**Kick-off: continuous rotation servo, standard size**

Our robot-kit customers need a small drive that turns a wheel without end, bolts into a standard servo bay and runs from an ordinary servo output. We will make 200,000 a year.

**Drive**
- Supply is 4.8 to 6 V DC, drawing no more than 1.2 A.
- At 4.8 V it gives 45 rpm unloaded and 0.54 N m at stall.
- It must survive a jammed wheel at 6 V for a few seconds, and drive 0.18 N m steadily.
- The shaft's tip carries 1.8 kg of robot through the wheel.
- Control is by 50 Hz pulses: 1.5 ms stops it, 1.0 and 2.0 ms give full speed either way. The user must be able to trim the stop point without opening the case.

**Fit**
- The chassis opening is 42 x 21 mm. The servo is tipped in lead end first and held by M3 screws on 48 to 49 x 10 mm.
- The shaft axis lies 10 mm, give or take 0.5, from the middle of the bay, towards the lead.
- Overall height is 50 mm at most, and mass 45 g at most.
- Horns and wheels fit the 25-tooth, 5.9 mm spline, gripping at least 3 mm of it, with a central 2.6 mm tapping screw.
- The lead reaches a header 250 mm away, with 0.64 mm square pins at 2.54 mm pitch, in the order ground, supply, signal.

**Surroundings**
- Dry indoor floors, 0 to 40 °C. Nobody has asked for water sealing.

We are a components maker with our own toolroom and electronics line, and with pressing, die casting, turning, moulding, gear cutting and heat treatment in house. Regular suppliers cover sintered parts, bearings, cable, magnets, motors, springs, fasteners and printed goods.

## Design

**What the wheel asks of the train**

At 45 rpm and 0.54 N m the output is modest, but it has to come from about one ampere. A brushed motor 17 mm across and 17 long gives 12,500 rpm and 3.1 mN m at 4.8 V in its plain winding, with 0.85 A at stall. The speed fixes the reduction: 12,500 / 45 = 278. That leaves nothing for the train's drag, so I have the motor wound with 7% fewer turns of thicker wire. It then gives 13,500 rpm and 3.35 mN m, with 0.99 A at stall. Lead, bridge and current sensing lose about 6%, and I allow 0.9 for each greased mesh. With four meshes, 3.35 x 0.94 x 278 x 0.9⁴ gives 0.57 N m.

The structural case is a jam at 6 V. Left alone, everything would rise by 1.25, to 0.99 x 0.94 x 1.25 = 1.16 A and 0.71 N m. That leaves the controller only 0.04 A of the supply's 1.2 A, and a sudden reversal would draw nearly twice as much. So the bridge limits the current to 1.0 A, give or take 10%. At 1.1 A the motor gives 3.35 x 1.1 / 0.99 = 3.7 mN m, and the output sees 3.7 x 278 x 0.9⁴ = 0.675 N m. The wheel adds 1.8 kg, or 18 N, at the shaft's tip.

A worm would save stages, but at an efficiency of about 0.4 the same motor gives 3.35 x 0.94 x 278 x 0.4 = 0.35 N m. An in-line planetary train needs four stages of about 4:1, with twelve planets and four carriers. At 5 mm a stage, the stack of board, motor, train, bearing and spline comes to about 50 mm, all the height there is. Spur gears folded back and forth over the motor need four wheels and a motor pinion.

Three spur stages would be 6.5:1 each. An 11-tooth last pinion of module 0.6 would then need a 72-tooth wheel, 43 mm across, in a case 20 mm wide. So I use four: 9:62, 12:52, 10:38 and 11:27, in modules 0.25, 0.3, 0.4 and 0.6. The last wheel is 16.9 mm over its teeth and just fits between the lid's walls.

**Two pins and a tower**

The output axis is at x = -10.2. The middle pin follows at 1.2 and the outer pin at 10.8. The first and third gears share the middle pin, and the second has the outer one. The motor's axis falls at 10.075, almost under the outer pin, so that pin can't stand on the deck. A small tower bridges the motor pinion and carries it, and the second gear is shaped like a hat to sit over the tower. A flat on the tower's side lets the first wheel drop past and opens the way to the pinion.

The teeth carry 3, 11.5, 40 and 83 N in the 6 V jam. The last is 0.675 N m / 8.1 mm. Spread over 4.9 mm of face that is 83 / (4.9 x 0.6) = 28 MPa, and tooth form and root notch bring it to an estimated 85 MPa. Acetal stands about 90 in bending. That is thin, so I look at sintered steel. The four gears hold about 2.3 cm³, which in steel adds 12 g and takes the servo to 50 g against a limit of 45. I stay with acetal, which also lets wheel, shaft and spline be one moulding.

The motor pinion is brass. It has only 0.4 mm between bore and tooth root, and it is pressed on a knurl.

On the middle pin the third gear's two tooth loads act the same way, 123 N together. The deck takes 40 N of that and the lid 83 N. With the loads taken at the teeth, bending is 40 N x 6.15 mm = 246 N mm, or 740 MPa in a 1.5 mm pin. Mild steel would bend, so both pins are hardened needle rollers, pressed 0.015 mm tight into the deck. The gears run on them with 0.04 mm of play.

**Holding the output shaft**

The shaft turns on a hollow boss of the deck below and in a bush in the lid above, 10.2 mm apart between centres. The wheel's 18 N acts 6.3 mm beyond the bush, which therefore carries 18 x 16.5 / 10.2 = 29 N. With the jam's share it carries about 43 N, or 43 / (5.93 x 2.2) = 3.3 MPa. Plain nylon bears about 7, so that doesn't call for a ball bearing.

The bush is plain nylon, because the lid's glass fibres would wear the shaft where the wheel's load always rests. The lower boss is itself glass-filled. It carries up to 31 N while driving 0.18 N m, 11 N from the wheel and 20 N from the teeth, and up to 85 N in a jam, or 85 / (4.88 x 3.2) = 5.4 MPa, so I grease it. How fast it wears is still open.

**Case**

Two half-shells split lengthwise would put every gear axis on the joint. I stack three pieces instead: a bottom cover, a middle case whose deck holds the motor, both pins and the output boss in one moulding, and a lid. All three are nylon with 30% glass. At 200,000 a year they are injection moulded, as are the gears, the bush and the grommet. That asks for walls of 1 to 1.2 mm, 0.6° of draft and straight openings. Only the trimmer port needs a side core, as the grommet's slot opens at the seam.

Four 2 x 32 tapping screws run from below through cover and middle case, and cut 6.4 mm into the lid. Tongues on the middle case find the lid before the pins reach their sockets. The lid carries the tabs, 2.4 mm thick, with 4.5 mm slotted holes on 48.6 x 10.

**Board, lead and stop point**

An analogue servo controller drives the motor through a MOSFET bridge. Its feedback input sees a side-adjust trimmer held at mid value in place of a sensor on the shaft, so the output never reaches a target and keeps turning. A 4.8 mm port at the cable end lets a screwdriver reach the trimmer, and two ribs back it against the push.

For the current limit, a comparator watches a 0.1 ohm resistor in the bridge's ground leg and switches all four MOSFETs off for a moment whenever the current reaches 1.0 A. It also acts in a sudden reversal from full speed, when the motor's back-EMF would nearly double the current. In a jam at 6 V it spares the last wheel's roots, which would otherwise bear 85 x 0.71 / 0.675 = 89 MPa.

The board lies 0.5 mm below the motor and is soldered to the motor's tags. Ribs hold it from above and ledges in the cover from below. The lead is a flat ribbon of three 28 AWG wires, about 290 mm long, and is wound twice round the case for packing. A soft grommet, pinched by 0.4 mm, takes tugs on it. No wire crosses a moving joint.

**Putting it together**

1. Press both pins into the middle case.
2. Press the pinion on the motor, with the shaft's open rear end on an anvil, and press the motor in from below.
3. Lay the finished board on the ribs and solder the tags.
4. Drop in the first, second, output and third gears, greased.
5. Lower the lid with its bush, seat the grommet, close the cover and drive the screws.
6. Send 1.5 ms pulses, trim the shaft to a standstill and stick on the label.

For service, four screws free both lid and cover. The board stays soldered to the motor.

**Check against the brief**

- 45 rpm at 4.8 V: to be tested. 13,500 / 278 gives 48.6 rpm, which leaves 7% for the train's drag, or 0.23 mN m at the motor. If the drag is higher, the winding needs still fewer turns.
- 0.54 N m at stall: not shown yet, as the calculated 0.57 N m rests on my 0.9 for each mesh. If the current limit lies at its lower end, 0.9 A, the motor gives 3.04 mN m and the output 0.55 N m, with hardly any margin; to be tested. A shortfall calls for that winding too, and for a limit that always lies just under 1.1 A, as fewer turns give less torque per ampere.
- 1.2 A: held by calculation. The current limit keeps the motor to 1.0 x 1.1 = 1.1 A at most, which leaves 0.1 A for the controller. A sudden reversal from full speed at 6 V is to be tested.
- Jam at 6 V: not met yet at 40 °C. The last wheel's roots bear 85 of 90 MPa when the current limit lies at its upper end, and at 40 °C acetal loses more than those 5 MPa. The last mesh must get a wider face and then be tested.
- 0.18 N m steadily: to be tested for motor heat and tooth fatigue, as the last wheel's roots bear 85 x 0.18 / 0.675 = 23 MPa at every turn.
- 1.8 kg on the shaft: met for strength. Even in a jam the bush bears 3.3 and the lower boss 5.4 of about 7 MPa, and the load bends the shaft at only 18 x 6.3 / 20 = 6 MPa. Wear of the lower boss is to be tested; if it is too fast, the boss needs a plain nylon sleeve.
- Pulses and outside trimming: provided; full speed at both ends to be tested.
- Bay: met. The body is 40.8 x 20 mm and follows its 5 mm grommet in when tipped, spanning √(40.8² + 6.9²) = 41.4 of the 42 mm, the holes take M3 on 48 to 49 x 10, and the shaft is 10.2 mm from the middle.
- Height: met, 44.4 mm from screw heads to shaft tip, 44.6 of 50 with the shaft lifted.
- Mass: met, 38 of 45 g.
- Spline: met, 25 teeth, 5.9 mm, full for 3.3 mm, with a pilot hole for the 2.6 mm screw. A horn that needs 3 mm can stand only 0.3 mm clear of the case.
- Lead: met, about 290 mm for the 250, with the 2.54 mm socket wired ground, supply, signal.
- Dry floors: no seals needed. 0 to 40 °C is to be tested once the last mesh is wider.
- 200,000 a year: the moulded and bought pieces suit it.

Some weak spots stay open, and I have yet to ask the kit customers whether they can live with them. There is no clutch, so a hard blow on the horn can strip a tooth. At neutral the motor coasts, and only friction holds the wheel. I estimate about 2° of free play at the output. The trimmer port is open to dust. If the customers can't live with these, the train needs a clutch and closer meshes, the bridge a brake and the port a plug.

design.py (build123d, millimetres) builds the pieces and their assembly, and ends with product, the parts list, where each made piece names the folder of its shop programs. Its other words: bodies: what moves as one, the first standing still; joins: how the copies of a body hold; joints: a tree, each at 0 in the pose drawn; holds_by: the pair that keeps a setting, or hand, or load; couples: gears, screws, belts and cables; cables: drawn only; order: each copy with the way it comes from, and how far; show: about six seconds of the product at work; yearly: how many are made in a year; spec: the ratings, loads, sizes and flows of such a product; drives: what moves each axis; tools: tool points with their payload. Part 1 of 2:

FILE: design.py
"""Continuous rotation hobby servo, standard size: 4.8 to 6 V, 45 rpm, 0.54 N m, 278 to 1."""
from collections import namedtuple
from math import acos, cos, pi, radians, sin, tan

from build123d import *


# ---- Case: its section is largest at the lower seam and draws in from there
LENGTH, WIDTH, CORNER_R = 40.8, 20, 1.2
COVER_H, MIDDLE_H, SHOULDER_H = 6, 20.9, 8.8
DRAFT = 0.6
SLOPE = tan(radians(DRAFT))
WALL, TOP_WALL, ROOF = 1.2, 1, 1.1
LIP_T, LIP_H, LIP_PLAY = 0.85, 0.8, 0.1  # locating lips at the lower seam
TONGUE_H, SIDE_TONGUES, END_TONGUE = 2.6, [(-5.6, -1.5), (3.9, 7.9)], (3.8, 5)  # between the wheels; they find the lid before the pins do
EDGE_R, ROOT_R, SEAM = 0.6, 0.3, 0.1
BEVEL, INNER_BEVEL = 1.7, 1  # round the underside, and behind it
LEAD_IN = 0.3
SCREW_X, SCREW_Y = 18, 7.6
SCREW_D, SCREW_L, HEAD_D, HEAD_H, HEAD_PROUD = 2, 32, 3.8, 1.66, 0.4
CLEAR_D, PILOT_D, POST_R, TOP_POST_R = 2.2, 1.7, 2.15, 1.9
HEAD_SEAT_D, HEAD_PAD_R = 4.2, 3.1
DIMPLE_D, PIP_D, DIMPLE_DEPTH = 2, 1, 0.2
PORT_D, PORT_H, PORT_CHAMFER = 4.8, 10, 0.2

# ---- Top case, heights from the upper seam
TAB_SPAN, TAB_W, TAB_T, TAB_LIFT, TAB_R = 54, 18.4, 2.4, 0.4, 1.5
MOUNT_X, MOUNT_Y, MOUNT_D, MOUNT_SLOT = 48.6, 10, 4.5, 2.5  # standard servo bay: 48 to 49 by 10
GUSSET_T, GUSSET_H, GUSSET_R = 1, 1.7, 0.4
PAD_R, PAD_H, PLATEAU_W = 9.6, 10.7, 17.8
STEP_D, STEP_H, STEP_R, NOSE_D, NOSE_H, NOSE_R = 13.4, 12, 0.5, 11, 12.9, 0.3
FRAME_X0, FRAME_X1, FRAME_H, FRAME_RIM, FRAME_DEPTH, FRAME_R = 1.7, 14.3, 11.3, 0.8, 0.3, 0.4
BUMP_R, SEGMENT_X, SEGMENT_R, SEGMENT_H = 2, 10, 6.6, 10.4
LABEL_L, LABEL_W, LABEL_T = 10.4, 15.6, 0.1
STEP_EDGE_R, BEAD_SET, BEAD_H = 0.2, 0.5, 0.4  # the small step round the shoulder

# ---- Gear train, in greased acetal. Shift and addendum are in modules; the thinning of pinion and wheel is the backlash.
# In a stall at 1.1 A, the upper end of the current limit, the teeth carry 3, 11.5, 40 and 83 N, and the wheels' roots, notch included, bear 39, 64, 76 and 85 MPa (the pinions less).
# That is 85 MPa at most, against acetal's 90 in bending: it bears a stall, but like any plastic train no blow on the horn.
Mesh = namedtuple("Mesh", "module pinion wheel face shift addendum thinning")
MESH_1 = Mesh(0.25, 9, 62, 1, 0.4, 1, (0, 0.05))
MESH_2 = Mesh(0.3, 12, 52, 1.7, 0.4, 0.95, (0.03, 0.02))
MESH_3 = Mesh(0.4, 10, 38, 3.6, 0.35, 0.9, (0.05, 0))
MESH_4 = Mesh(0.6, 11, 27, 4.9, 0.35, 0.9, (0.06, 0))
PRESSURE_ANGLE, TIP_CLEARANCE = 20, 0.25


def centres(mesh):
    return mesh.module * (mesh.pinion + mesh.wheel) / 2


def ratio(mesh):
    return mesh.wheel / mesh.pinion


def pinion_tip_r(mesh):
    return mesh.module * (mesh.pinion / 2 + mesh.addendum + mesh.shift)


def wheel_tip_r(mesh):
    return mesh.module * (mesh.wheel / 2 + mesh.addendum - mesh.shift)


TRAIN = ratio(MESH_1) * ratio(MESH_2) * ratio(MESH_3) * ratio(MESH_4)
OUTPUT_X = -10.2
MIDDLE_X = OUTPUT_X + centres(MESH_4)
OUTER_X = MIDDLE_X + centres(MESH_3)
MOTOR_X = MIDDLE_X + centres(MESH_1)
FLOAT = 0.2  # how far the gears of one shaft can lift off their lower thrust face
FACE_GAP, WHEEL_GAP = 0.5, 0.25  # between wheels that overlap, and round their teeth
PIN_D, LONG_PIN_L, SHORT_PIN_L = 1.5, 15.8, 11.8  # DIN 5402 needle rollers
PIN_PRESS, PIN_SLIP, PIN_RUN = 0.015, 0.02, 0.04  # on diameter: tight in the deck (1%, which filled nylon bears), sliding in the lid, running in the gears
BORE_D, PIN_BOSS_D, THRUST_D = PIN_D + PIN_RUN, 4, 3
END_PLAY, SLIP, ROOM = 0.1, 0.05, 0.2
GATE_RECESS, GEAR_1_RECESS, GEAR_2_RECESS_D = 0.2, (4.4, 12), 12  # they sink the gates' scars
GEAR_1_H = MESH_1.face + MESH_2.face + 2 * FACE_GAP
GEAR_2_H = MESH_2.face + MESH_4.face + MESH_3.face + 2 * FACE_GAP
GEAR_3_H = MESH_4.face + MESH_3.face + FACE_GAP
HAT_D, HAT_ROOM_D, HAT_TOP, NECK_D = 9.8, 7.7, 1.2, 5.2
DISH_D, DISH_DEPTH = 11, 1.5
HUB_D, LOWER_HUB_D, HUB_UNDER, OUTPUT_WEB, OUTPUT_RIM_D = 6.7, 7.4, 0.5, 1.8, 11.4
OVERHANG = 0.6  # the output wheel reaches this far below its pinion
SOCKET_D, SOCKET_H, CORE_D, CORE_H = 5, 3.8, 3.2, 10.1
OUTPUT_H, SHAFT_HOLE_D = 18.4, 6.3
SPLINE_TEETH, SPLINE_D, SPLINE_ROOT_D, SPLINE_L = 25, 5.9, 5.4, 4.2  # 25-tooth servo spline
TIP_D, TIP_L = 5, 1
HORN_PILOT_D, HORN_PILOT_L = 2.1, 7
BUSH_BORE, BUSH_SEAT_D, BUSH_H, BUSH_FLANGE = 6.05, 9, 2.2, 1
BUSH_PRESS, BUSH_CHAMFER, BUSH_BEAD = 0.05, 0.4, 0.08  # the bead narrows the seat's mouth by more than the mouldings scatter, and strips off its core
GATE_NOTCH_W, GATE_NOTCH_H = 1.4, 0.5  # it sinks the scar of the bush's gate
RUN = 0.12  # on diameter, the least at which two mouldings never bind; pressing the bush takes 0.04 off its share
SHAFT_D, JOURNAL_D = BUSH_BORE - RUN, SOCKET_D - RUN
PINION_L, PINION_BORE, EDGE_BREAK = 1.8, 1, 0.1

# ---- Middle case inside, heights from the lower seam
DECK_H, DECK_T, THRUST_H = 16.6, 1.1, 0.4
TOWER_D, TOWER_ROOM_H, TOWER_ROOF, TOWER_H, TOWER_GAP = 7, 18.8, 1, 22, 0.15
PEDESTAL_D, PEDESTAL_H, BOSS_CORE_D = 5.8, 19.2, 2.6
RIB_T, RIB_H, RIB_X, RIB_Y, LEDGE_X, LEDGE_Y = 0.9, 2.5, -8.5, 3.5, 13.5, 7
POCKET_WALL, POCKET_END, POCKET_PLAY = 0.9, 6, 0.2
CRUSH_ANGLES, CRUSH_R, CRUSH_L, CRUSH_TAPER, MOTOR_PRESS = (0, 90, 150, 210, 270), 0.6, 7, 1.5, 0.1  # ribs that grip the motor's can
LONG_PIN_H, SHORT_PIN_H = 14.8, 19.5

# ---- Motor, board and trimmer
MOTOR_D, MOTOR_L, MOTOR_SHAFT_D, SHOULDER_L = 17, 17, 1.5, 1.7
KNURL_RIDGES, KNURL_D, KNURL_ROOT_D = 10, 1.08, 0.92
MOTOR_BOSS_D, FRONT_BOSS_L, REAR_BOSS_L = 5, 1.4, 1.6
TAG_Y, TAG_W, TAG_T, TAG_L, TAG_HOLE_D = 5.5, 1.4, 0.3, 2, 1.7
CAN_WALL, ARMATURE_D, ROTOR_PLAY = 2.5, 11.4, 0.05
BOARD_L, BOARD_W, BOARD_T, BOARD_NOTCH, BOARD_R = 35.2, 15.4, 0.8, (15.6, 5.2), 0.8
BOARD_DROP, STAND_OFF = 2.5, 0.5  # the board lies below the lower seam, with air between it and the motor
REAR_HOLE_D = 5.4
TRIM_X, TRIM_T, TRIM_W, TRIM_SHAFT_D, TRIM_SHAFT_L = -11.5, 4.4, 9.8, 4, 5
TRIM_LEGS, TRIM_LEG_D, TRIM_LEG_L, TRIM_HOLE_D = [(-1.25, -2.5), (1.25, 0), (-1.25, 2.5)], 0.7, 1.5, 1
TRIM_SLOT = (0.7, 3, 1)
SOLDER_X, SOLDER_PITCH, SOLDER_HOLE_D = -15.4, 1.8, 0.8
BULK_X, BULK_PITCH, BULK_HOLE_D = -7, 2, 0.6  # legs of the bulk capacitor

# ---- Lead, grommet and socket
WIRE_D = 1.4
GROMMET_W, GROMMET_H, GROMMET_L, GROMMET_R = 6.2, 3.4, 5, 0.5
FLANGE_W, FLANGE_H, FLANGE_T, FLARE_L = 7.6, 4.4, 1.2, 0.8
SQUEEZE = 0.4  # the grommet's neck is this much higher than its notch, and so grips the lead
PLUG_L, PLUG_W, PLUG_T, PLUG_PITCH, PLUG_BEVEL = 14, 7.8, 2.6, 2.54, 0.4  # 2.54 mm servo socket for 0.64 square pins
CELL, MOUTH, PLUG_FRONT, PLUG_STEP = 1.8, 1, 0.8, 0.15
LATCH_FROM, LATCH_L, LATCH_W, WINDOW_L = 5, 3, 1.2, 2.2
CONTACT_L, CONTACT_WALL = 11, 0.2
PLUG_AT, PLUG_HEADING, PLUG_RISE, PLUG_ROLL = (-28.5, -5.7, 13.7), 19, 23, 104
# The middle wire's way twice round the case: x, y, z and the roll of the flat lead (0 flat, 90 on edge)
COIL = [(-29, 3.2, 2.9, 75), (-28.1, 6.1, 2, 115), (-26.2, 8, 1.7, 135), (-20.6, 10.5, 2.1, 90), (-9.7, 12.3, 2.3, 90), (2, 13.9, 2.2, 90),
        (13.1, 13.8, 2.8, 85), (21.1, 9.8, 3.9, 85), (24.3, 4.4, 4.4, 75), (24.5, -3.7, 4.8, 70), (20.8, -10.3, 5.7, 80), (14.6, -13.4, 6.6, 75),
        (5.9, -14.5, 6.3, 75), (-4, -14.9, 6.4, 70), (-12.9, -15.9, 7.7, 65), (-21.3, -15.3, 8.9, 75), (-28, -8.6, 8.2, 80), (-28.5, -5.4, 8, 85),
        (-29.1, 1.8, 8.4, 85), (-28.5, 9.5, 2.9, 65), (-20.1, 12.8, 2.1, 75), (-12.6, 13.6, 2.4, 80), (-3.9, 14.9, 2.5, 85), (6, 15.9, 2.3, 85),
        (15.2, 14.9, 2.3, 85), (22.7, 10.5, 2.6, 85), (26.4, 4.1, 3, 80), (26.4, -4.1, 3.3, 75), (21.7, -12.4, 3.5, 75), (11.5, -16.9, 3.5, 70),
        (0.1, -17.3, 2.6, 80), (-9.4, -16, 2.1, 85), (-14, -15.1, 2.3, 105), (-20.1, -13.6, 4.1, 110), (-25.6, -9.6, 10.8, 100)]

# ---- Levels above the floor
BASE_Z = HEAD_PROUD
LOWER_Z = BASE_Z + COVER_H
UPPER_Z = LOWER_Z + MIDDLE_H
BOARD_Z = LOWER_Z - BOARD_DROP
MOTOR_Z = BOARD_Z + STAND_OFF
PINION_Z = MOTOR_Z + MOTOR_L + SHOULDER_L
GEAR_1_Z = LOWER_Z + DECK_H + THRUST_H
GEAR_2_Z = GEAR_1_Z + MESH_1.face + FACE_GAP
GEAR_3_Z = GEAR_1_Z + GEAR_1_H
OUTPUT_Z = GEAR_3_Z - OVERHANG - HUB_UNDER
BUSH_Z = UPPER_Z + NOSE_H - BUSH_FLANGE - BUSH_H
LEAD_Z = LOWER_Z - GROMMET_H / 2
PORT_Z = LOWER_Z + PORT_H
MOTOR_SEAT_H = MOTOR_Z + MOTOR_L - LOWER_Z
JOURNAL_H = OUTPUT_Z + SOCKET_H - LOWER_Z
HAT_ROOM_H = LOWER_Z + TOWER_H - GEAR_2_Z
HUB_H = BUSH_Z - FLOAT - OUTPUT_Z
TRIM_H = PORT_Z - BOARD_Z
SCREWS = [(sx * SCREW_X, sy * SCREW_Y) for sx in (-1, 1) for sy in (-1, 1)]
ON_BASE = (Align.CENTER, Align.CENTER, Align.MIN)
UNDER = (Align.CENTER, Align.CENTER, Align.MAX)


def level(z):
    return Plane.XY.offset(z)


def case_section(inset, z=0):
    """The case's outline, drawn in by inset."""
    with BuildSketch(level(z)) as section:
        RectangleRounded(LENGTH - 2 * inset, WIDTH - 2 * inset, max(CORNER_R - inset, EDGE_R))
    return section.sketch


def room_section(inset, z=0, post_r=POST_R):
    """The inside of the case, less its four corner posts."""
    with BuildSketch(level(z)) as section:
        Rectangle(LENGTH - 2 * inset, WIDTH - 2 * inset)
        with GridLocations(2 * (SCREW_X + post_r), 2 * (SCREW_Y + post_r), 2, 2):
            RectangleRounded(4 * post_r, 4 * post_r, post_r, mode=Mode.SUBTRACT)
        fillet(section.vertices().filter_by(lambda v: abs(v.X) > LENGTH / 2 - inset - 0.01 or abs(v.Y) > WIDTH / 2 - inset - 0.01), EDGE_R)
    return section.sketch


def drafted(section, amount, end_r=0):
    """A prism that draws in by the mould's draft as it leaves its section, upward or downward; end_r rounds its far end."""
    root = Plane(section.center(), z_dir=(0, 0, amount))
    with BuildPart() as prism:
        extrude(section, abs(amount), dir=root.z_dir)
        draft(prism.faces().filter_by(Plane.XY, reverse=True), root, DRAFT)
        if end_r:
            fillet(edges_at(prism, root.origin.Z + amount), end_r)
    return prism.part


def turned(points, x=0):
    """A half section (radius, height) about an upright axis at x."""
    with BuildSketch(Plane.XZ) as section:
        with Locations((x, 0)):
            Polygon(*points, align=None)
    return section.sketch


def upright(x):
    return Axis((x, 0, 0), (0, 0, 1))


def edges_at(builder, z):
    """The outer edges of the flat faces at that height."""
    faces = builder.faces().filter_by(Plane.XY).filter_by_position(Axis.Z, z - 0.001, z + 0.001)
    return [edge for face in faces for edge in face.outer_wire().edges()]


def circles_at(builder, z):
    return builder.edges().filter_by(GeomType.CIRCLE).filter_by_position(Axis.Z, z - 0.001, z + 0.001)


def toothed(mesh, teeth, shift, thinning, phase, z):
    """An involute spur gear's outline; one arc, tangent to both flanks, rounds each root."""
    angle, pitch_r, step = radians(PRESSURE_ANGLE), mesh.module * teeth / 2, 2 * pi / teeth
    base_r, tip_r = pitch_r * cos(angle), pitch_r + mesh.module * (mesh.addendum + shift)
    root_r = pitch_r - mesh.module * (mesh.addendum + TIP_CLEARANCE - shift)

    def roll(r):
        return acos(min(base_r / r, 1))

    def half(r):
        return (pi / 2 + 2 * shift * tan(angle) - thinning / mesh.module) / teeth + tan(angle) - angle - tan(roll(r)) + roll(r)

    def root_below(r):
        gap = step / 2 - half(r)
        return r * (cos(gap) - sin(gap) * tan(pi / 4 - (roll(r) + gap) / 2))

    def at(r, turn):
        return r * cos(turn), r * sin(turn)

    form_r = min((root_r + mesh.module * k / 200 for k in range(200)), key=lambda r: abs(root_below(r) - root_r))
    radii = [form_r + (tip_r - form_r) * (k / 5) ** 1.5 for k in range(6)]
    with BuildSketch(level(z)) as outline:
        with BuildLine():
            for k in range(teeth):
                mid = (k + phase) * step
                Spline([at(r, mid - half(r)) for r in radii])
                ThreePointArc(at(tip_r, mid - half(tip_r)), at(tip_r, mid), at(tip_r, mid + half(tip_r)))
                Spline([at(r, mid + half(r)) for r in radii[::-1]])
                ThreePointArc(at(form_r, mid + half(form_r)), at(root_r, mid + step / 2), at(form_r, mid + step - half(form_r)))
        make_face()
    return outline.sketch


def pinion_section(mesh, z=0):
    return toothed(mesh, mesh.pinion, mesh.shift, mesh.thinning[0], 0, z)


def wheel_section(mesh, z=0):
    return toothed(mesh, mesh.wheel, -mesh.shift, mesh.thinning[1], 0 if mesh.pinion % 2 else 0.5, z)


def tip_chamfer(tip_r, end, inward):
    """The half section of what is cut from the tips of teeth or ribs at one end, so that they slide into place."""
    return turned([(tip_r - LEAD_IN, end), (tip_r + LEAD_IN, end), (tip_r + LEAD_IN, end + 2 * LEAD_IN * inward)])


def spline_section(z):
    """The 25 rounded serrations of the output shaft."""
    step, flank_d = 360 / SPLINE_TEETH, (SPLINE_D + SPLINE_ROOT_D) / 2

    def at(d, teeth):
        return Vector(d / 2, 0).rotate(Axis.Z, teeth * step)

    with BuildSketch(level(z)) as section:
        with BuildLine():
            for k in range(SPLINE_TEETH):
                ThreePointArc(at(flank_d, k - 0.25), at(SPLINE_D, k), at(flank_d, k + 0.25))
                ThreePointArc(at(flank_d, k + 0.25), at(SPLINE_ROOT_D, k + 0.5), at(flank_d, k + 0.75))
        make_face()
    return section.sketch


def pin_bore(foot, top):
    """The half section of a gear's running bore, with a lead-in at the end that meets the pin."""
    r = BORE_D / 2
    return turned([(0, foot), (r + LEAD_IN, foot), (r, foot + LEAD_IN), (r, top), (0, top)])


def pin_socket(x, d, mouth, floor):
    """The half section of a pin's blind socket, with its lead-in."""
    inward = LEAD_IN if floor > mouth else -LEAD_IN
    return turned([(0, mouth), (d / 2 + LEAD_IN, mouth), (d / 2, mouth + inward), (d / 2, floor), (0, floor)], x)


def tongue_section(plane, side, face):
    """A tongue that stands on the deck, against the tray's wall, and rises past the upper seam."""
    top = MIDDLE_H + TONGUE_H
    outline = [(face - LIP_T - (top - DECK_H) * SLOPE, DECK_H), (face - LIP_T, top), (face - LEAD_IN, top), (face, top - LEAD_IN), (face, DECK_H)]
    with BuildSketch(plane) as section:
        Polygon(*[(side * across, z) for across, z in outline[::-side]], align=None)
    return section.sketch


def port_section():
    """The half section of the trimmer port and its chamfer, about an axis along x."""
    face, r = PORT_H * SLOPE - LENGTH / 2, PORT_D / 2
    with BuildSketch(level(PORT_H)) as section:
        Polygon((face - WALL, 0), (face + 2 * WALL, 0), (face + 2 * WALL, r), (face + PORT_CHAMFER, r), (face - WALL, r + PORT_CHAMFER + WALL), align=None)
    return section.sketch


def make_top_case():
    """Gear cover with the mounting tabs; the origin is the middle of the upper seam."""
    drawn_in = MIDDLE_H * SLOPE
    tab_top, ceiling = TAB_LIFT + TAB_T, PAD_H - ROOF
    with BuildPart() as top:
        extrude(case_section(drawn_in), TAB_LIFT)
        chamfer(edges_at(top, 0), SEAM)
        extrude(case_section(drawn_in, TAB_LIFT), SHOULDER_H - BEAD_H - TAB_LIFT, taper=DRAFT)
        fillet(edges_at(top, SHOULDER_H - BEAD_H), ROOT_R)
        extrude(case_section(drawn_in + BEAD_SET, SHOULDER_H - BEAD_H), BEAD_H)
        fillet(edges_at(top, SHOULDER_H), STEP_EDGE_R)

        # Slotted mounting tabs, each with one round-backed gusset
        with BuildSketch(level(TAB_LIFT), mode=Mode.PRIVATE) as tabs:
            RectangleRounded(TAB_SPAN, TAB_W, TAB_R)
            Rectangle(LENGTH - 2 * WALL, TAB_W, mode=Mode.SUBTRACT)
            with GridLocations(MOUNT_X, MOUNT_Y, 2, 2):
                Circle(MOUNT_D / 2, mode=Mode.SUBTRACT)
            with GridLocations(TAB_SPAN, MOUNT_Y, 2, 2):
                Rectangle(TAB_SPAN - MOUNT_X, MOUNT_SLOT, mode=Mode.SUBTRACT)
        add([drafted(tab, TAB_T, STEP_EDGE_R) for tab in tabs.sketch.faces()])
        for side in (-1, 1):
            with BuildSketch(Plane.YZ.offset(side * (LENGTH / 2 - EDGE_R))):
                with Locations((0, tab_top + GUSSET_H)):
                    RectangleRounded(GUSSET_T, GUSSET_H + GUSSET_T / 2, GUSSET_R, align=(Align.CENTER, Align.MAX))
            slant = Vector(side * ((TAB_SPAN - LENGTH) / 2 + EDGE_R - LEAD_IN), 0, -GUSSET_H - EDGE_BREAK)
            extrude(amount=slant.length, dir=slant.normalized())

        # Round pad and plateau over the gears
        foot = SHOULDER_H - BEAD_H - ROOT_R
        with BuildSketch(level(foot)) as plateau:
            with Locations((OUTPUT_X, 0)):
                Circle(PAD_R)
                Rectangle(FRAME_X1 - FRAME_R - OUTPUT_X, PLATEAU_W, align=(Align.MIN, Align.CENTER))
            fillet(plateau.vertices().filter_by_position(Axis.X, OUTPUT_X + 1, OUTPUT_X + PAD_R), BUMP_R)
        extrude(amount=PAD_H - foot)
        with Locations((SEGMENT_X, 0, foot)):
            Cylinder(SEGMENT_R, SEGMENT_H - foot, align=ON_BASE)

        # Label frame, and the bump over the middle pin
        with BuildSketch(level(foot)):
            with Locations(((FRAME_X0 + FRAME_X1) / 2, 0)):
                RectangleRounded(FRAME_X1 - FRAME_X0, PLATEAU_W, FRAME_R)
            with Locations((MIDDLE_X, 0)):
                Circle(BUMP_R)
                Rectangle(BUMP_R, 2 * BUMP_R, align=(Align.MIN, Align.CENTER))
        extrude(amount=FRAME_H - foot)
        fillet(edges_at(top, FRAME_H), STEP_EDGE_R)
        fillet([e for e in edges_at(top, SEGMENT_H) if e.geom_type == GeomType.CIRCLE], STEP_EDGE_R)
        fillet([e for e in edges_at(top, PAD_H) if e.bounding_box().min.X < OUTPUT_X + PAD_R / 2], STEP_EDGE_R)
        with BuildSketch(level(FRAME_H)):
            with Locations(((FRAME_X0 + FRAME_X1) / 2, 0)):
                RectangleRounded(FRAME_X1 - FRAME_X0 - 2 * FRAME_RIM, PLATEAU_W - 2 * FRAME_RIM, STEP_EDGE_R)
        extrude(amount=-FRAME_DEPTH, mode=Mode.SUBTRACT)

        # Stepped shaft boss
        for d, height, edge_r in ((STEP_D, STEP_H, STEP_R), (NOSE_D, NOSE_H, NOSE_R)):
            with Locations((OUTPUT_X, 0, PAD_H)):
                Cylinder(d / 2, height - PAD_H, align=ON_BASE)
            fillet(edges_at(top, height), edge_r)

        # Gear room
        add(drafted(room_section(drawn_in + TOP_WALL, 0, TOP_POST_R), SHOULDER_H - ROOF, ROOT_R), mode=Mode.SUBTRACT)
        with BuildSketch(level(SHOULDER_H - ROOF)):
            with Locations((OUTPUT_X, 0)):
                Circle(PAD_R - ROOF)
                Rectangle(FRAME_X1 - ROOF - OUTPUT_X, PLATEAU_W - 2 * ROOF, align=(Align.MIN, Align.CENTER))
        extrude(amount=PAD_H - SHOULDER_H, taper=DRAFT, mode=Mode.SUBTRACT)
        with Locations((SEGMENT_X, 0, SHOULDER_H - ROOF)):
            Cylinder(SEGMENT_R - ROOF, SEGMENT_H - SHOULDER_H, align=ON_BASE, mode=Mode.SUBTRACT)
        with Locations((MIDDLE_X, 0, SHOULDER_H - ROOF)):
            Cylinder(wheel_tip_r(MESH_3) + WHEEL_GAP, PAD_H - SHOULDER_H, align=ON_BASE, mode=Mode.SUBTRACT)

        # Sockets that carry the pins' upper ends, in bosses that are the gears' upper thrust faces
        for x, boss_d, gear_top, pin_top in ((MIDDLE_X, PIN_BOSS_D, GEAR_3_Z + GEAR_3_H - DISH_DEPTH, LONG_PIN_H + LONG_PIN_L),
                                             (OUTER_X, THRUST_D, GEAR_2_Z + GEAR_2_H, SHORT_PIN_H + SHORT_PIN_L)):
            mouth = gear_top + FLOAT - UPPER_Z
            with Locations((x, 0, mouth)):
                Cylinder(boss_d / 2, ceiling - mouth, align=ON_BASE)
            revolve(pin_socket(x, PIN_D + PIN_SLIP, mouth, pin_top + END_PLAY - MIDDLE_H), upright(x), mode=Mode.SUBTRACT)

        # Shaft hole, and the seat that the bush is pressed into, with a bead in its mouth that lies under the bush's chamfer
        seat_r, seat_top, hole_r = BUSH_SEAT_D / 2, NOSE_H - BUSH_FLANGE, SHAFT_HOLE_D / 2
        mouth = [(0, ceiling), (seat_r + ROOM, ceiling), (seat_r - BUSH_BEAD, ceiling + LEAD_IN), (seat_r, seat_top - BUSH_H + BUSH_CHAMFER)]
        revolve(turned([*mouth, (seat_r, seat_top), (hole_r, seat_top), (hole_r, NOSE_H), (0, NOSE_H)], OUTPUT_X), upright(OUTPUT_X), mode=Mode.SUBTRACT)

        # Pilot holes of the case screws
        depth = SHOULDER_H - ROOF
        with Locations(SCREWS):
            Cone((PILOT_D + depth * SLOPE) / 2, (PILOT_D - depth * SLOPE) / 2, depth, align=ON_BASE, mode=Mode.SUBTRACT)
            Cone(PILOT_D / 2 + LEAD_IN, PILOT_D / 2, LEAD_IN, align=ON_BASE, mode=Mode.SUBTRACT)
    return top.part


def make_middle_case():
    """Motor housing with the gear deck; the origin is the middle of the lower seam."""
    drawn_in, under_deck = MIDDLE_H * SLOPE, DECK_H - DECK_T
    pocket_r, seat = (MOTOR_D + POCKET_PLAY) / 2, MOTOR_SEAT_H
    with BuildPart() as middle:
        extrude(case_section(0), MIDDLE_H, taper=DRAFT)
        chamfer(edges_at(middle, 0) + edges_at(middle, MIDDLE_H), SEAM)

        # Electronics bay and gear tray
        add(drafted(room_section(WALL), under_deck, ROOT_R), mode=Mode.SUBTRACT)
        lip = drawn_in + TOP_WALL + LIP_PLAY
        add(drafted(room_section(lip, MIDDLE_H), DECK_H - MIDDLE_H, ROOT_R), mode=Mode.SUBTRACT)

        # Tongues that lead the top case in and locate it; those at the ends are rooted in the corner posts
        for side in (-1, 1):
            for start, end in SIDE_TONGUES:
                extrude(tongue_section(Plane.YZ.offset(start), side, WIDTH / 2 - lip), end - start, dir=(1, 0, 0))
            for way in (-1, 1):
                section = tongue_section(Plane.XZ.offset(-way * END_TONGUE[0]), side, LENGTH / 2 - lip)
                extrude(section, END_TONGUE[1] - END_TONGUE[0], dir=(0, way, 0))
                extrude(split(section, level(MIDDLE_H), Keep.BOTTOM, mode=Mode.PRIVATE), SCREW_Y - POST_R + EDGE_R - END_TONGUE[0], dir=(0, way, 0))

        # Motor pocket, and two ribs that back the trimmer against the screwdriver; all three reach down to the board
        depth = under_deck + BOARD_DROP
        spread, end_x, reach = depth * SLOPE, MOTOR_X - POCKET_END, WIDTH / 2 - WALL + LEAD_IN
        with BuildSketch(level(under_deck), mode=Mode.PRIVATE) as ribs:
            with Locations((MOTOR_X, 0)):
                Circle(pocket_r + POCKET_WALL + 2 * spread)
            with Locations((end_x, 0)):
                Rectangle(LENGTH, 2 * WIDTH, align=(Align.MIN, Align.CENTER), mode=Mode.SUBTRACT)
                Rectangle(POCKET_WALL + 2 * spread, 2 * reach, align=(Align.MAX, Align.CENTER))
            with Locations((MOTOR_X, 0)):
                Circle(pocket_r, mode=Mode.SUBTRACT)
            with Locations((RIB_X, (reach + RIB_Y) / 2), (RIB_X, -(reach + RIB_Y) / 2)):
                Rectangle(RIB_T + 2 * spread, reach - RIB_Y + 2 * spread)
        add([drafted(rib, -depth) for rib in ribs.sketch.faces()])
        with GridLocations(0, BOARD_W + WIDTH, 1, 2):
            Box(LENGTH, WIDTH, BOARD_DROP, align=UNDER, mode=Mode.SUBTRACT)

        # Boss of the middle pin, which runs down beside the motor's can
        foot = LONG_PIN_H - TOWER_ROOF
        with Locations((MIDDLE_X, 0, foot)):
            Cylinder(PIN_BOSS_D / 2, DECK_H + THRUST_H - foot, align=ON_BASE)
        with Locations((MOTOR_X, 0, foot)):
            Cylinder(pocket_r, seat - foot, align=ON_BASE, mode=Mode.SUBTRACT)

        # Motor seat, and the tapered ribs that the can is pressed between
        with Locations((MOTOR_X, 0, seat)):
            Cylinder(TOWER_D / 2 + LEAD_IN, under_deck - seat, align=ON_BASE)
        for angle in CRUSH_ANGLES:
            with Locations(Vector(MOTOR_X, 0, under_deck - CRUSH_L) + Vector((MOTOR_D - MOTOR_PRESS) / 2 + CRUSH_R, 0).rotate(Axis.Z, angle)):
                Cylinder(CRUSH_R, CRUSH_L, align=ON_BASE)
                Cone(CRUSH_R - LEAD_IN, CRUSH_R, CRUSH_TAPER, align=UNDER)

        # Tower that bridges the pinion and carries the outer pin; its flat lets the first wheel drop past
        for d, foot, top in ((TOWER_D, DECK_H, TOWER_ROOM_H + TOWER_ROOF), (PIN_BOSS_D, TOWER_ROOM_H + TOWER_ROOF, TOWER_H)):
            with BuildSketch(level(foot)):
                with Locations((OUTER_X, 0)):
                    Circle(d / 2)
                with Locations((MIDDLE_X + wheel_tip_r(MESH_1) + TOWER_GAP + (foot - DECK_H) * SLOPE, 0)):
                    Rectangle(d, d, align=(Align.MAX, Align.CENTER), mode=Mode.SUBTRACT)
            extrude(amount=top - foot, taper=DRAFT)
        r = MOTOR_BOSS_D / 2
        revolve(turned([(0, seat), (r + LEAD_IN, seat), (r, seat + LEAD_IN), (r, DECK_H), (r - (TOWER_ROOM_H - DECK_H) * SLOPE, TOWER_ROOM_H), (0, TOWER_ROOM_H)], MOTOR_X), upright(MOTOR_X), mode=Mode.SUBTRACT)

        # Sockets that the pins are pressed into
        for x, floor, mouth in ((MIDDLE_X, LONG_PIN_H, DECK_H + THRUST_H), (OUTER_X, SHORT_PIN_H, TOWER_H)):
            revolve(pin_socket(x, PIN_D - PIN_PRESS, mouth, floor), upright(x), mode=Mode.SUBTRACT)

        # Hollow boss that the output gear turns on, braced to the side walls
        r, big = JOURNAL_D / 2, PEDESTAL_D / 2
        revolve(turned([(0, DECK_H), (big, DECK_H), (big - (PEDESTAL_H - DECK_H) * SLOPE, PEDESTAL_H), (r, PEDESTAL_H), (r, JOURNAL_H - LEAD_IN), (r - LEAD_IN, JOURNAL_H), (0, JOURNAL_H)], OUTPUT_X), upright(OUTPUT_X))
        with Locations((OUTPUT_X, 0, DECK_H)):
            Box(RIB_T, WIDTH - 2 * lip, RIB_H, align=ON_BASE)
        with Locations((OUTPUT_X, 0, under_deck)):
            Cone(BOSS_CORE_D / 2 + (JOURNAL_H - under_deck) * SLOPE, BOSS_CORE_D / 2, JOURNAL_H - under_deck, align=ON_BASE, mode=Mode.SUBTRACT)

        # Screw holes, cored from both ends
        half = MIDDLE_H / 2
        with Locations([(x, y, MIDDLE_H / 2) for x, y in SCREWS]):
            Cone(CLEAR_D / 2, CLEAR_D / 2 + half * SLOPE, half, align=ON_BASE, mode=Mode.SUBTRACT)
            Cone(CLEAR_D / 2 + half * SLOPE, CLEAR_D / 2, half, align=UNDER, mode=Mode.SUBTRACT)

        # Trimmer port
        revolve(port_section(), Axis((0, 0, PORT_H), (1, 0, 0)), mode=Mode.SUBTRACT)
    return middle.part


def make_bottom_cover():
    """Shallow tray; the origin is the middle of the lower seam and +z points to its underside."""
    floor, seat = COVER_H - ROOF, COVER_H - HEAD_H + HEAD_PROUD
    with BuildPart() as cover:
        side = COVER_H - BEVEL
        extrude(case_section(0), side, taper=DRAFT)
        chamfer(edges_at(cover, 0), SEAM)
        loft([cover.faces().sort_by(Axis.Z)[-1], case_section(side * SLOPE + BEVEL, COVER_H)], ruled=True)

        # Room under the board, with pads behind the screw heads
        pad = seat - ROOF
        add(drafted(room_section(WALL), pad), mode=Mode.SUBTRACT)
        inset = WALL + INNER_BEVEL - (floor - pad)
        with BuildSketch(level(pad), mode=Mode.PRIVATE) as bevel_foot:
            Rectangle(LENGTH - 2 * inset, WIDTH - 2 * inset)
        bevelled = extrude(bevel_foot.sketch, floor - pad, taper=45, mode=Mode.PRIVATE)
        add(drafted(room_section(WALL + pad * SLOPE, pad, HEAD_PAD_R), floor - pad) & bevelled, mode=Mode.SUBTRACT)

        # Ledges that carry the board
        inner = WIDTH / 2 - WALL
        with BuildSketch(level(floor), mode=Mode.PRIVATE) as ledges:
            with GridLocations(2 * LEDGE_X, LEDGE_Y + inner, 2, 2):
                Rectangle(RIB_T + 2 * floor * SLOPE, inner - LEDGE_Y + ROOM)
        add([drafted(ledge, BOARD_DROP + BOARD_T - floor) for ledge in ledges.sketch.faces()])

        # Lips that enter the middle case between its ribs
        start, end = RIB_X + RIB_T / 2 + ROOM, MOTOR_X - POCKET_END - POCKET_WALL - 2 * ROOM
        face, root = inner - LIP_PLAY, inner - LIP_PLAY - LIP_T - (floor + LIP_H) * SLOPE
        with BuildSketch(Plane.YZ.offset(start)):
            Polygon((root, floor), (face - LIP_T, -LIP_H), (face - LEAD_IN, -LIP_H), (face, LEAD_IN - LIP_H), (face, 0), (inner + ROOM, 0), (inner + ROOM, floor), align=None)
            mirror(about=Plane.YZ)
        extrude(amount=end - start, dir=(1, 0, 0))

        # Grommet notch
        with BuildSketch(Plane.YZ.offset(-LENGTH / 2)):
            lean = GROMMET_H * SLOPE
            Polygon((-GROMMET_W / 2 - lean, 0), (GROMMET_W / 2 + lean, 0), (GROMMET_W / 2, GROMMET_H), (-GROMMET_W / 2, GROMMET_H), align=None)
        extrude(amount=2 * WALL, mode=Mode.SUBTRACT)

        # Screw holes, and head seats that open to the corners
        with Locations(SCREWS):
            Cone(CLEAR_D / 2 + seat * SLOPE, CLEAR_D / 2, seat, align=ON_BASE, mode=Mode.SUBTRACT)
        with BuildSketch(level(seat)):
            with GridLocations(2 * SCREW_X + HEAD_SEAT_D, 2 * SCREW_Y + HEAD_SEAT_D, 2, 2):
                RectangleRounded(2 * HEAD_SEAT_D, 2 * HEAD_SEAT_D, HEAD_SEAT_D / 2)
        extrude(amount=COVER_H - seat, mode=Mode.SUBTRACT)

        # Gate dimple
        with BuildSketch(level(COVER_H)):
            Circle(DIMPLE_D / 2)
            Circle(PIP_D / 2, mode=Mode.SUBTRACT)
        extrude(amount=-DIMPLE_DEPTH, mode=Mode.SUBTRACT)
    return cover.part


def make_gear_1():
    """Thin first wheel with its pinion upward, and a plain ring on top that the third gear rests on"""
    face, teeth_top = MESH_1.face, GEAR_1_H - ROOM
    with BuildPart() as gear:
        extrude(wheel_section(MESH_1), face)
        extrude(pinion_section(MESH_2, face), teeth_top - face)
        revolve(tip_chamfer(pinion_tip_r(MESH_2), teeth_top, -1), Axis.Z, mode=Mode.SUBTRACT)
        Cylinder(THRUST_D / 2, GEAR_1_H, align=ON_BASE)
        with BuildSketch():
            Circle(GEAR_1_RECESS[1] / 2)
            Circle(GEAR_1_RECESS[0] / 2, mode=Mode.SUBTRACT)
        extrude(amount=GATE_RECESS, mode=Mode.SUBTRACT)
        revolve(pin_bore(0, GEAR_1_H), Axis.Z, mode=Mode.SUBTRACT)
    return gear.part


def make_gear_2():
    """Hat-shaped second wheel that covers the tower; its bore runs through crown, neck and pinion"""
    crown, neck = HAT_ROOM_H + HAT_TOP, GEAR_2_H - MESH_3.face - FACE_GAP
    with BuildPart() as gear:
        extrude(wheel_section(MESH_2), MESH_2.face)
        Cone(HAT_D / 2 + crown * SLOPE, HAT_D / 2, crown, align=ON_BASE)
        fillet(edges_at(gear, crown), HAT_TOP)
        Cone(NECK_D / 2 + neck * SLOPE, NECK_D / 2, neck, align=ON_BASE)
        fillet(circles_at(gear, crown).sort_by(SortBy.RADIUS)[0], EDGE_R)
        Cone(HAT_ROOM_D / 2 + HAT_ROOM_H * SLOPE, HAT_ROOM_D / 2, HAT_ROOM_H, align=ON_BASE, mode=Mode.SUBTRACT)
        fillet(circles_at(gear, HAT_ROOM_H).sort_by(SortBy.RADIUS)[0], EDGE_R)
        fillet(circles_at(gear, MESH_2.face).sort_by(SortBy.LENGTH)[-1], ROOT_R)
        Cylinder(GEAR_2_RECESS_D / 2, GATE_RECESS, align=ON_BASE, mode=Mode.SUBTRACT)
        extrude(pinion_section(MESH_3, neck), GEAR_2_H - neck)
        revolve(tip_chamfer(pinion_tip_r(MESH_3), GEAR_2_H, -1), Axis.Z, mode=Mode.SUBTRACT)
        revolve(pin_bore(HAT_ROOM_H, GEAR_2_H), Axis.Z, mode=Mode.SUBTRACT)
    return gear.part


def make_gear_3():
    """Third wheel with its pinion downward; the lid's boss reaches into its dish"""
    wheel, floor = GEAR_3_H - MESH_3.face, GEAR_3_H - DISH_DEPTH
    with BuildPart() as gear:
        extrude(pinion_section(MESH_4), wheel)
        revolve(tip_chamfer(pinion_tip_r(MESH_4), 0, 1), Axis.Z, mode=Mode.SUBTRACT)
        extrude(wheel_section(MESH_3, wheel), MESH_3.face)
        with Locations((0, 0, floor)):
            Cylinder(DISH_D / 2, DISH_DEPTH, align=ON_BASE, mode=Mode.SUBTRACT)
        fillet(circles_at(gear, floor), EDGE_R)
        revolve(pin_bore(0, floor), Axis.Z, mode=Mode.SUBTRACT)
    return gear.part


def make_output_gear():
    """Output wheel and splined shaft in one; it has no stop lug."""
    face, spline_z = MESH_4.face + OVERHANG, OUTPUT_H - SPLINE_L
    with BuildPart() as gear:
        # Wheel with a central web, hub and journal
        extrude(wheel_section(MESH_4, HUB_UNDER), face)
        revolve(tip_chamfer(wheel_tip_r(MESH_4), HUB_UNDER + face, -1), Axis.Z, mode=Mode.SUBTRACT)
        with BuildSketch(level(HUB_UNDER), level(HUB_UNDER + (face + OUTPUT_WEB) / 2)):
            Circle(OUTPUT_RIM_D / 2)
        extrude(amount=(face - OUTPUT_WEB) / 2, mode=Mode.SUBTRACT)
        low, r, web = LOWER_HUB_D / 2, HUB_D / 2, HUB_UNDER + face / 2
        revolve(turned([(0, 0), (low, 0), (low + web * SLOPE, web), (r + (HUB_H - web) * SLOPE, web), (r, HUB_H), (SHAFT_D / 2, HUB_H),
                        (SHAFT_D / 2, spline_z), (0, spline_z)]), Axis.Z)
        fillet(circles_at(gear, web - OUTPUT_WEB / 2) + circles_at(gear, web + OUTPUT_WEB / 2), EDGE_R)

        # Spline with a tapered tip, which also leads the shaft into the bush
        add(drafted(spline_section(spline_z), SPLINE_L))
        revolve(turned([(TIP_D / 2, OUTPUT_H), (TIP_D / 2 + TIP_L, OUTPUT_H - 2 * TIP_L), (TIP_D / 2 + TIP_L, OUTPUT_H)]), Axis.Z, mode=Mode.SUBTRACT)

        # Round socket for the deck's boss, and the horn screw's pilot hole
        r = SOCKET_D / 2
        revolve(turned([(0, 0), (r + LEAD_IN, 0), (r, LEAD_IN), (r, SOCKET_H), (CORE_D / 2, SOCKET_H), (CORE_D / 2 - (CORE_H - SOCKET_H) * SLOPE, CORE_H), (0, CORE_H)]), Axis.Z, mode=Mode.SUBTRACT)
        r = HORN_PILOT_D / 2
        revolve(turned([(0, OUTPUT_H), (r + LEAD_IN, OUTPUT_H), (r, OUTPUT_H - LEAD_IN), (r - HORN_PILOT_L * SLOPE, OUTPUT_H - HORN_PILOT_L), (0, OUTPUT_H - HORN_PILOT_L)]), Axis.Z, mode=Mode.SUBTRACT)
    return gear.part


def make_output_bush():
    """Plain bearing, pressed into the lid either way up, past the bead and up to the shoulder"""
    with BuildPart() as bush:
        with BuildSketch():
            Circle((BUSH_SEAT_D + BUSH_PRESS) / 2)
            Circle(BUSH_BORE / 2, mode=Mode.SUBTRACT)
        extrude(amount=BUSH_H)
        chamfer(bush.edges().filter_by(GeomType.CIRCLE).group_by(SortBy.RADIUS)[-1], BUSH_CHAMFER)

        # Notch that keeps the gate's scar off the lid's shoulder and the output gear's hub
        with Locations((BUSH_SEAT_D / 2, 0, 0)):
            Box(BUSH_SEAT_D, GATE_NOTCH_W, GATE_NOTCH_H, align=ON_BASE, mode=Mode.SUBTRACT)
    return bush.part


def make_motor_pinion():
    """Brass pinion, pressed on the knurled end of the motor's shaft up to its shoulder"""
    with BuildPart() as pinion:
        extrude(pinion_section(MESH_1), PINION_L)
        r = PINION_BORE / 2
        revolve(turned([(0, 0), (r + EDGE_BREAK, 0), (r, EDGE_BREAK), (r, PINION_L), (0, PINION_L)]), Axis.Z, mode=Mode.SUBTRACT)
        for end, inward in ((0, 1), (PINION_L, -1)):
            revolve(tip_chamfer(pinion_tip_r(MESH_1), end, inward), Axis.Z, mode=Mode.SUBTRACT)
    return pinion.part

def make_motor():
    """Can, magnet and plastic end cap of the bought motor; the origin is its rear face"""
    with BuildPart() as motor:
        Cylinder(MOTOR_D / 2, MOTOR_L, align=ON_BASE)
        fillet(edges_at(motor, MOTOR_L), 2 * EDGE_R)
        with Locations((0, 0, -REAR_BOSS_L)):
            Cylinder(MOTOR_BOSS_D / 2, REAR_BOSS_L + MOTOR_L + FRONT_BOSS_L, align=ON_BASE)
        chamfer(edges_at(motor, MOTOR_L + FRONT_BOSS_L) + edges_at(motor, -REAR_BOSS_L), LEAD_IN)
        with GridLocations(0, 2 * TAG_Y, 1, 2):
            Box(TAG_W, TAG_T, TAG_L, align=UNDER)
        with Locations((0, 0, CAN_WALL)):
            Cylinder(MOTOR_D / 2 - CAN_WALL, MOTOR_L - 2 * CAN_WALL, align=ON_BASE, mode=Mode.SUBTRACT)
        with Locations((0, 0, -REAR_BOSS_L)):
            Cylinder((MOTOR_SHAFT_D + PIN_SLIP) / 2, REAR_BOSS_L + MOTOR_L + FRONT_BOSS_L, align=ON_BASE, mode=Mode.SUBTRACT)
    return motor.part


def make_motor_rotor():
    """Shaft and armature of the bought motor; the shaft's rear end lies open, for the press's anvil"""
    shoulder = MOTOR_L + SHOULDER_L
    with BuildPart() as rotor:
        with Locations((0, 0, -REAR_BOSS_L)):
            Cylinder(MOTOR_SHAFT_D / 2, REAR_BOSS_L + shoulder, align=ON_BASE)
        with BuildSketch(level(shoulder)):
            Polygon(*[Vector((KNURL_ROOT_D if k % 2 else KNURL_D) / 2, 0).rotate(Axis.Z, k * 180 / KNURL_RIDGES) for k in range(2 * KNURL_RIDGES)], align=None)
        extrude(amount=PINION_L)
        revolve(tip_chamfer(KNURL_D / 2 + EDGE_BREAK, shoulder + PINION_L, -1), Axis.Z, mode=Mode.SUBTRACT)
        with Locations((0, 0, CAN_WALL + ROTOR_PLAY)):
            Cylinder(ARMATURE_D / 2, MOTOR_L - 2 * (CAN_WALL + ROTOR_PLAY), align=ON_BASE)
    return rotor.part


def board_outline():
    with BuildSketch() as outline:
        Rectangle(BOARD_L, 2 * BOARD_NOTCH[1])
        Rectangle(2 * BOARD_NOTCH[0], BOARD_W)
        fillet(outline.vertices(), BOARD_R)
    return outline.sketch


def make_control_board():
    """The bare board, notched for the corner posts; its surface-mount parts lie on +z and face the bottom cover"""
    with BuildPart() as board:
        extrude(board_outline(), BOARD_T)
        with BuildSketch():
            with Locations((MOTOR_X, 0)):
                Circle(REAR_HOLE_D / 2)
                with GridLocations(0, 2 * TAG_Y, 1, 2):
                    Circle(TAG_HOLE_D / 2)
            with Locations([(TRIM_X + x, y) for x, y in TRIM_LEGS]):
                Circle(TRIM_HOLE_D / 2)
            with Locations([(SOLDER_X, k * SOLDER_PITCH) for k in (-1, 0, 1)]):
                Circle(SOLDER_HOLE_D / 2)
            with Locations((BULK_X, 0)), GridLocations(0, BULK_PITCH, 1, 2):
                Circle(BULK_HOLE_D / 2)
        extrude(amount=BOARD_T, mode=Mode.SUBTRACT)
    return board.part


def make_trimmer():
    """Body and legs of the bought side-adjust trimmer; it stands on z = 0"""
    with BuildPart() as trimmer:
        with BuildSketch(Plane.YZ):
            Rectangle(TRIM_W, TRIM_H, align=(Align.CENTER, Align.MIN))
            with Locations((0, TRIM_H)):
                Circle(TRIM_W / 2)
                Circle((TRIM_SHAFT_D + SLIP) / 2, mode=Mode.SUBTRACT)
        extrude(amount=TRIM_T / 2, both=True)
        with Locations(TRIM_LEGS):
            Cylinder(TRIM_LEG_D / 2, TRIM_LEG_L, align=UNDER)
    return trimmer.part


def make_trimmer_shaft():
    """Its moving part, with a cross slot that faces the port."""
    front = -TRIM_T / 2 - TRIM_SHAFT_L
    with BuildPart() as shaft:
        with BuildSketch(Plane.YZ.offset(front)):
            Circle(TRIM_SHAFT_D / 2)
        extrude(amount=TRIM_SHAFT_L + TRIM_T)
        with BuildSketch(Plane.YZ.offset(TRIM_T / 2), Plane.YZ.offset(-TRIM_T / 2 - EDGE_R)):
            Circle(TRIM_SHAFT_D / 2 + EDGE_R)
        extrude(amount=EDGE_R)
        with BuildSketch(Plane.YZ.offset(front)):
            Rectangle(TRIM_SLOT[0], TRIM_SLOT[1])
            Rectangle(TRIM_SLOT[1], TRIM_SLOT[0])
        extrude(amount=TRIM_SLOT[2], mode=Mode.SUBTRACT)
    return shaft.part


def make_grommet():
    """Strain relief; the origin is the middle of the case's outer face, and the lead leaves toward -x."""
    groove = WALL + END_PLAY
    with BuildPart() as grommet:
        with BuildSketch(Plane.YZ.offset(-GROMMET_L)):
            RectangleRounded(GROMMET_W, GROMMET_H, GROMMET_R)
        extrude(amount=GROMMET_L)
        fillet(grommet.edges().group_by(Axis.X)[0], LEAD_IN)
        with BuildSketch(Plane.YZ):
            Rectangle(GROMMET_W, GROMMET_H + SQUEEZE)
        extrude(amount=groove)
        with BuildSketch(Plane.YZ.offset(groove)):
            RectangleRounded(FLANGE_W, FLANGE_H, GROMMET_R)
        extrude(amount=FLANGE_T)

        # The body flares into the outer flange
        with BuildSketch(Plane.YZ.offset(-2 * FLARE_L)):
            RectangleRounded(GROMMET_W, GROMMET_H, GROMMET_R)
        with BuildSketch(Plane.YZ.offset(-FLARE_L), Plane.YZ):
            RectangleRounded(FLANGE_W, FLANGE_H, GROMMET_R)
        loft(ruled=True)
        with BuildSketch(Plane.YZ):
            SlotOverall(3 * WIRE_D, WIRE_D)
        extrude(amount=GROMMET_L, both=True, mode=Mode.SUBTRACT)
    return grommet.part


def make_label():
    with BuildPart() as label:
        with BuildSketch():
            RectangleRounded(LABEL_L, LABEL_W, LEAD_IN)
        extrude(amount=LABEL_T)
    return label.part


def make_socket_housing():
    """Bought three-way housing; the wires enter at z = 0, the latches lie on the +y face, and the nose is stepped and bevelled as a key."""
    with BuildPart() as housing:
        Box(PLUG_W, PLUG_T, LATCH_FROM, align=ON_BASE)
        with BuildSketch(level(LATCH_FROM)) as nose:
            with Locations((0, PLUG_STEP / 2)):
                Rectangle(PLUG_W, PLUG_T - PLUG_STEP)
            chamfer(nose.vertices().group_by(Axis.Y)[0], PLUG_BEVEL)
        extrude(amount=PLUG_L - LATCH_FROM)
        with GridLocations(PLUG_PITCH, 0, 3, 1):
            Box(CELL, CELL, PLUG_L - PLUG_FRONT, align=ON_BASE, mode=Mode.SUBTRACT)
            Box(MOUTH, MOUTH, PLUG_L, align=ON_BASE, mode=Mode.SUBTRACT)
        chamfer([edge for mouth in housing.faces().sort_by(Axis.Z)[-1].inner_wires() for edge in mouth.edges()], LEAD_IN)
        with BuildSketch(Plane.XZ):
            with Locations([(k * PLUG_PITCH, LATCH_FROM) for k in (-1, 0, 1)]):
                Rectangle(CELL, LATCH_L + WINDOW_L, align=(Align.CENTER, Align.MIN))
                Rectangle(LATCH_W, LATCH_L, align=(Align.CENTER, Align.MIN), mode=Mode.SUBTRACT)
        extrude(amount=-PLUG_T, mode=Mode.SUBTRACT)
    return housing.part


def make_socket_contact():
    """Bought crimp contact; its lance stands in the housing's window."""
    start = PLUG_L - PLUG_FRONT - CONTACT_L
    with BuildPart() as contact:
        with BuildSketch(level(start)):
            Rectangle(CELL, CELL)
            Rectangle(CELL - 2 * CONTACT_WALL, CELL - 2 * CONTACT_WALL, mode=Mode.SUBTRACT)
        extrude(amount=CONTACT_L)
        with BuildSketch(Plane.YZ):
            Polygon((CELL / 2, LATCH_FROM + LATCH_L), (PLUG_T / 2 - SLIP, LATCH_FROM + LATCH_L), (CELL / 2, LATCH_FROM + LATCH_L + WINDOW_L - LEAD_IN), align=None)
        extrude(amount=LATCH_W / 2, both=True)
    return contact.part


def make_case_screw():
    """Bought pan-head tapping screw with a cross recess."""
    d, length, head_d, head_h = SCREW_D, SCREW_L, HEAD_D, HEAD_H
    with BuildPart() as screw:
        revolve(turned([(0, -length), (0.1 * d, -length), (d / 2, 0.8 * d - length), (d / 2, 0), (head_d / 2, 0), (head_d / 2, head_h), (0, head_h)]), Axis.Z)
        fillet(edges_at(screw, head_h), 0.45 * head_h)
        with BuildSketch(Plane.XZ, Plane.YZ):
            Polygon((-0.28 * head_d, head_h), (-0.1 * head_d, 0.25 * head_h), (0.1 * head_d, 0.25 * head_h), (0.28 * head_d, head_h), align=None)
        extrude(amount=0.12 * d, both=True, mode=Mode.SUBTRACT)
    return screw.part


def make_pin(length):
    """Hardened and ground needle roller"""
    with BuildPart() as pin:
        Cylinder(PIN_D / 2, length, align=ON_BASE)
        chamfer(pin.edges().filter_by(GeomType.CIRCLE), LEAD_IN / 2)
    return pin.part


def across(way, roll):
    """From the red wire to the white one, square to the way that the lead runs."""
    return way.cross(Vector(0, 0, 1)).normalized().rotate(Axis((0, 0, 0), way), -roll)


OUT = Vector(-1, 0, 0)
PLUG_WAY = Vector(0, 1, 0).rotate(Axis.X, PLUG_RISE).rotate(Axis.Z, PLUG_HEADING)
PLUG = Plane(origin=PLUG_AT, x_dir=across(PLUG_WAY, PLUG_ROLL), z_dir=PLUG_WAY).location


def ways(spots):
    """The direction of a smooth curve at each spot, from the grommet to the plug."""
    steps = [b - a for a, b in zip(spots, spots[1:])]
    return [OUT, *[(a.normalized() * b.length + b.normalized() * a.length).normalized() for a, b in zip(steps, steps[1:])], PLUG_WAY]


def wire(side, colour):
    """One wire of the lead, from its hole in the board to its contact: side -1 is ground, 0 supply and 1 signal."""
    middle = [Vector(-LENGTH / 2 - GROMMET_L, 0, LEAD_Z), *[Vector(p[:3]) for p in COIL], Vector(PLUG_AT)]
    rolls, pitches = [0, *[p[3] for p in COIL], PLUG_ROLL], [WIRE_D] * (len(COIL) + 1) + [PLUG_PITCH]
    spots = [at + across(way, roll) * side * pitch for at, way, roll, pitch in zip(middle, ways(middle), rolls, pitches)]
    through = [((SOLDER_X, side * SOLDER_PITCH, LEAD_Z), OUT), ((-LENGTH / 2 + WALL + FLANGE_T, side * WIRE_D, LEAD_Z), OUT),
               *zip(spots, ways(spots)), (spots[-1] + PLUG_WAY * LATCH_FROM, PLUG_WAY)]
    return {"d": WIRE_D, "finish": colour, "through": [["case", list(at), list(way)] for at, way in through]}


if __name__ == "__main__":
    case_screw, contact = make_case_screw(), make_socket_contact()
    assembly = Compound(children=[
        Location((0, 0, LOWER_Z)) * make_middle_case(),  # Middle case-1
        Location((0, 0, UPPER_Z)) * make_top_case(),  # Top case-1
        Location((0, 0, LOWER_Z), (180, 0, 0)) * make_bottom_cover(),  # Bottom cover-1
        *[Location((x, y, HEAD_H), (180, 0, 0)) * case_screw for x, y in SCREWS],  # Case screw
        Location((OUTPUT_X, 0, OUTPUT_Z)) * make_output_gear(),  # Output gear-1
        Location((OUTPUT_X, 0, BUSH_Z)) * make_output_bush(),  # Output bush-1
        Location((MIDDLE_X, 0, GEAR_3_Z)) * make_gear_3(),  # Third gear-1
        Location((OUTER_X, 0, GEAR_2_Z)) * make_gear_2(),  # Second gear-1
        Location((MIDDLE_X, 0, GEAR_1_Z)) * make_gear_1(),  # First gear-1
        Location((MIDDLE_X, 0, LOWER_Z + LONG_PIN_H)) * make_pin(LONG_PIN_L),  # Long pin-1
        Location((OUTER_X, 0, LOWER_Z + SHORT_PIN_H)) * make_pin(SHORT_PIN_L),  # Short pin-1
        Location((MOTOR_X, 0, PINION_Z)) * make_motor_pinion(),  # Motor pinion-1
        Location((MOTOR_X, 0, MOTOR_Z)) * make_motor(),  # Motor-1
        Location((MOTOR_X, 0, MOTOR_Z)) * make_motor_rotor(),  # Motor rotor-1
        Location((0, 0, BOARD_Z), (180, 0, 0)) * make_control_board(),  # Control board-1
        Location((TRIM_X, 0, BOARD_Z)) * make_trimmer(),  # Trimmer-1
        Location((TRIM_X, 0, PORT_Z)) * make_trimmer_shaft(),  # Trimmer shaft-1
        Location((-LENGTH / 2, 0, LEAD_Z)) * make_grommet(),  # Grommet-1
        Location(((FRAME_X0 + FRAME_X1) / 2, 0, UPPER_Z + FRAME_H - FRAME_DEPTH)) * make_label(),  # Label-1
        PLUG * make_socket_housing(),  # Socket housing-1
        *[PLUG * Location((k * PLUG_PITCH, 0, 0)) * contact for k in (-1, 0, 1)],  # Socket contact
    ])

MOTOR = "brushed DC motor 17 x 17, 4.8 to 6 V, at 4.8 V 13500 rpm, 0.99 A and 3.35 mN m at stall, 1.5 shaft with a knurled 1.0 end"
TRIMMER = "side-adjust carbon trimmer potentiometer 5 kOhm 0.1 W, 12.5 mm centre height"
UP, DOWN = [0, 0, 1], [0, 0, -1]
SCREW_COPIES = [f"Case screw-{k}" for k in (1, 2, 3, 4)]
CONTACTS = [f"Socket contact-{k}" for k in (1, 2, 3)]

product = {
    "name": "Continuous rotation servo",
    "yearly": 200000,
    "pieces": {
        "Top case": {"folder": "top_case", "material": "PA6-GF30", "finish": "#38383d plastic"},
        "Middle case": {"folder": "middle_case", "material": "PA6-GF30", "finish": "#38383d plastic"},
        "Bottom cover": {"folder": "bottom_cover", "material": "PA6-GF30", "finish": "#38383d plastic"},
        "Output gear": {"folder": "output_gear", "material": "acetal (POM)", "finish": "white plastic"},
        "Third gear": {"folder": "third_gear", "material": "acetal (POM)", "finish": "white plastic"},
        "Second gear": {"folder": "second_gear", "material": "acetal (POM)", "finish": "white plastic"},
        "First gear": {"folder": "first_gear", "material": "acetal (POM)", "finish": "white plastic"},
        "Output bush": {"folder": "output_bush", "material": "PA6", "finish": "#f0ede0 plastic"},
        "Motor pinion": {"folder": "motor_pinion", "material": "brass C360", "finish": "brass"},
        "Control board": {"folder": "control_board", "material": "FR4", "finish": "green plastic"},
        "Grommet": {"folder": "grommet", "material": "TPE", "finish": "black rubber"},
        "Label": {"folder": "label", "material": "PET", "finish": "white plastic"},
        "Case screw": {"bought": "TAPPING 2x32", "finish": "nickel"},
        "Long pin": {"bought": "needle roller DIN 5402 1.5 x 15.8, hardened and ground", "material": "bearing steel 100Cr6", "finish": "steel"},
        "Short pin": {"bought": "needle roller DIN 5402 1.5 x 11.8, hardened and ground", "material": "bearing steel 100Cr6", "finish": "steel"},
        "Motor": {"bought": MOTOR, "material": "steel", "finish": "zinc steel", "grams": 11},
        "Motor rotor": {"bought": MOTOR, "material": "steel", "finish": "steel", "grams": 5},
        "Trimmer": {"bought": TRIMMER, "material": "PA6", "finish": "black plastic", "grams": 0.8},
        "Trimmer shaft": {"bought": TRIMMER, "material": "PA6", "finish": "dark grey plastic", "grams": 0.2},
        "Socket housing": {"bought": "servo lead connector, 3-pin plug housing, 2.54 mm pitch, 6 V DC 3 A", "material": "PA6", "finish": "black plastic", "grams": 0.2},
        "Socket contact": {"bought": "crimp terminal, female, 2.54 mm, 28 AWG, 3 A", "material": "phosphor bronze", "finish": "gold", "grams": 0.1},
    },
    "bodies": {
        "case": ["Middle case-1"],
        "output": ["Output gear-1"],
        "third gear": ["Third gear-1"],
        "second gear": ["Second gear-1"],
        "first gear": ["First gear-1"],
        "rotor": ["Motor rotor-1", "Motor pinion-1"],
        "trimmer": ["Trimmer shaft-1"],
    },
    "joins": [
        ["Motor pinion-1", "Motor rotor-1", "press"],
        ["Long pin-1", "Middle case-1", "press"],
        ["Short pin-1", "Middle case-1", "press"],
        ["Motor-1", "Middle case-1", "press"],
        ["Output bush-1", "Top case-1", "press"],
        ["Motor-1", "Control board-1", "solder"],
        ["Trimmer-1", "Control board-1", "solder"],
        ["Label-1", "Top case-1", "glue"],  # self-adhesive
        *[[contact, "Socket housing-1", "snap"] for contact in CONTACTS],
    ],
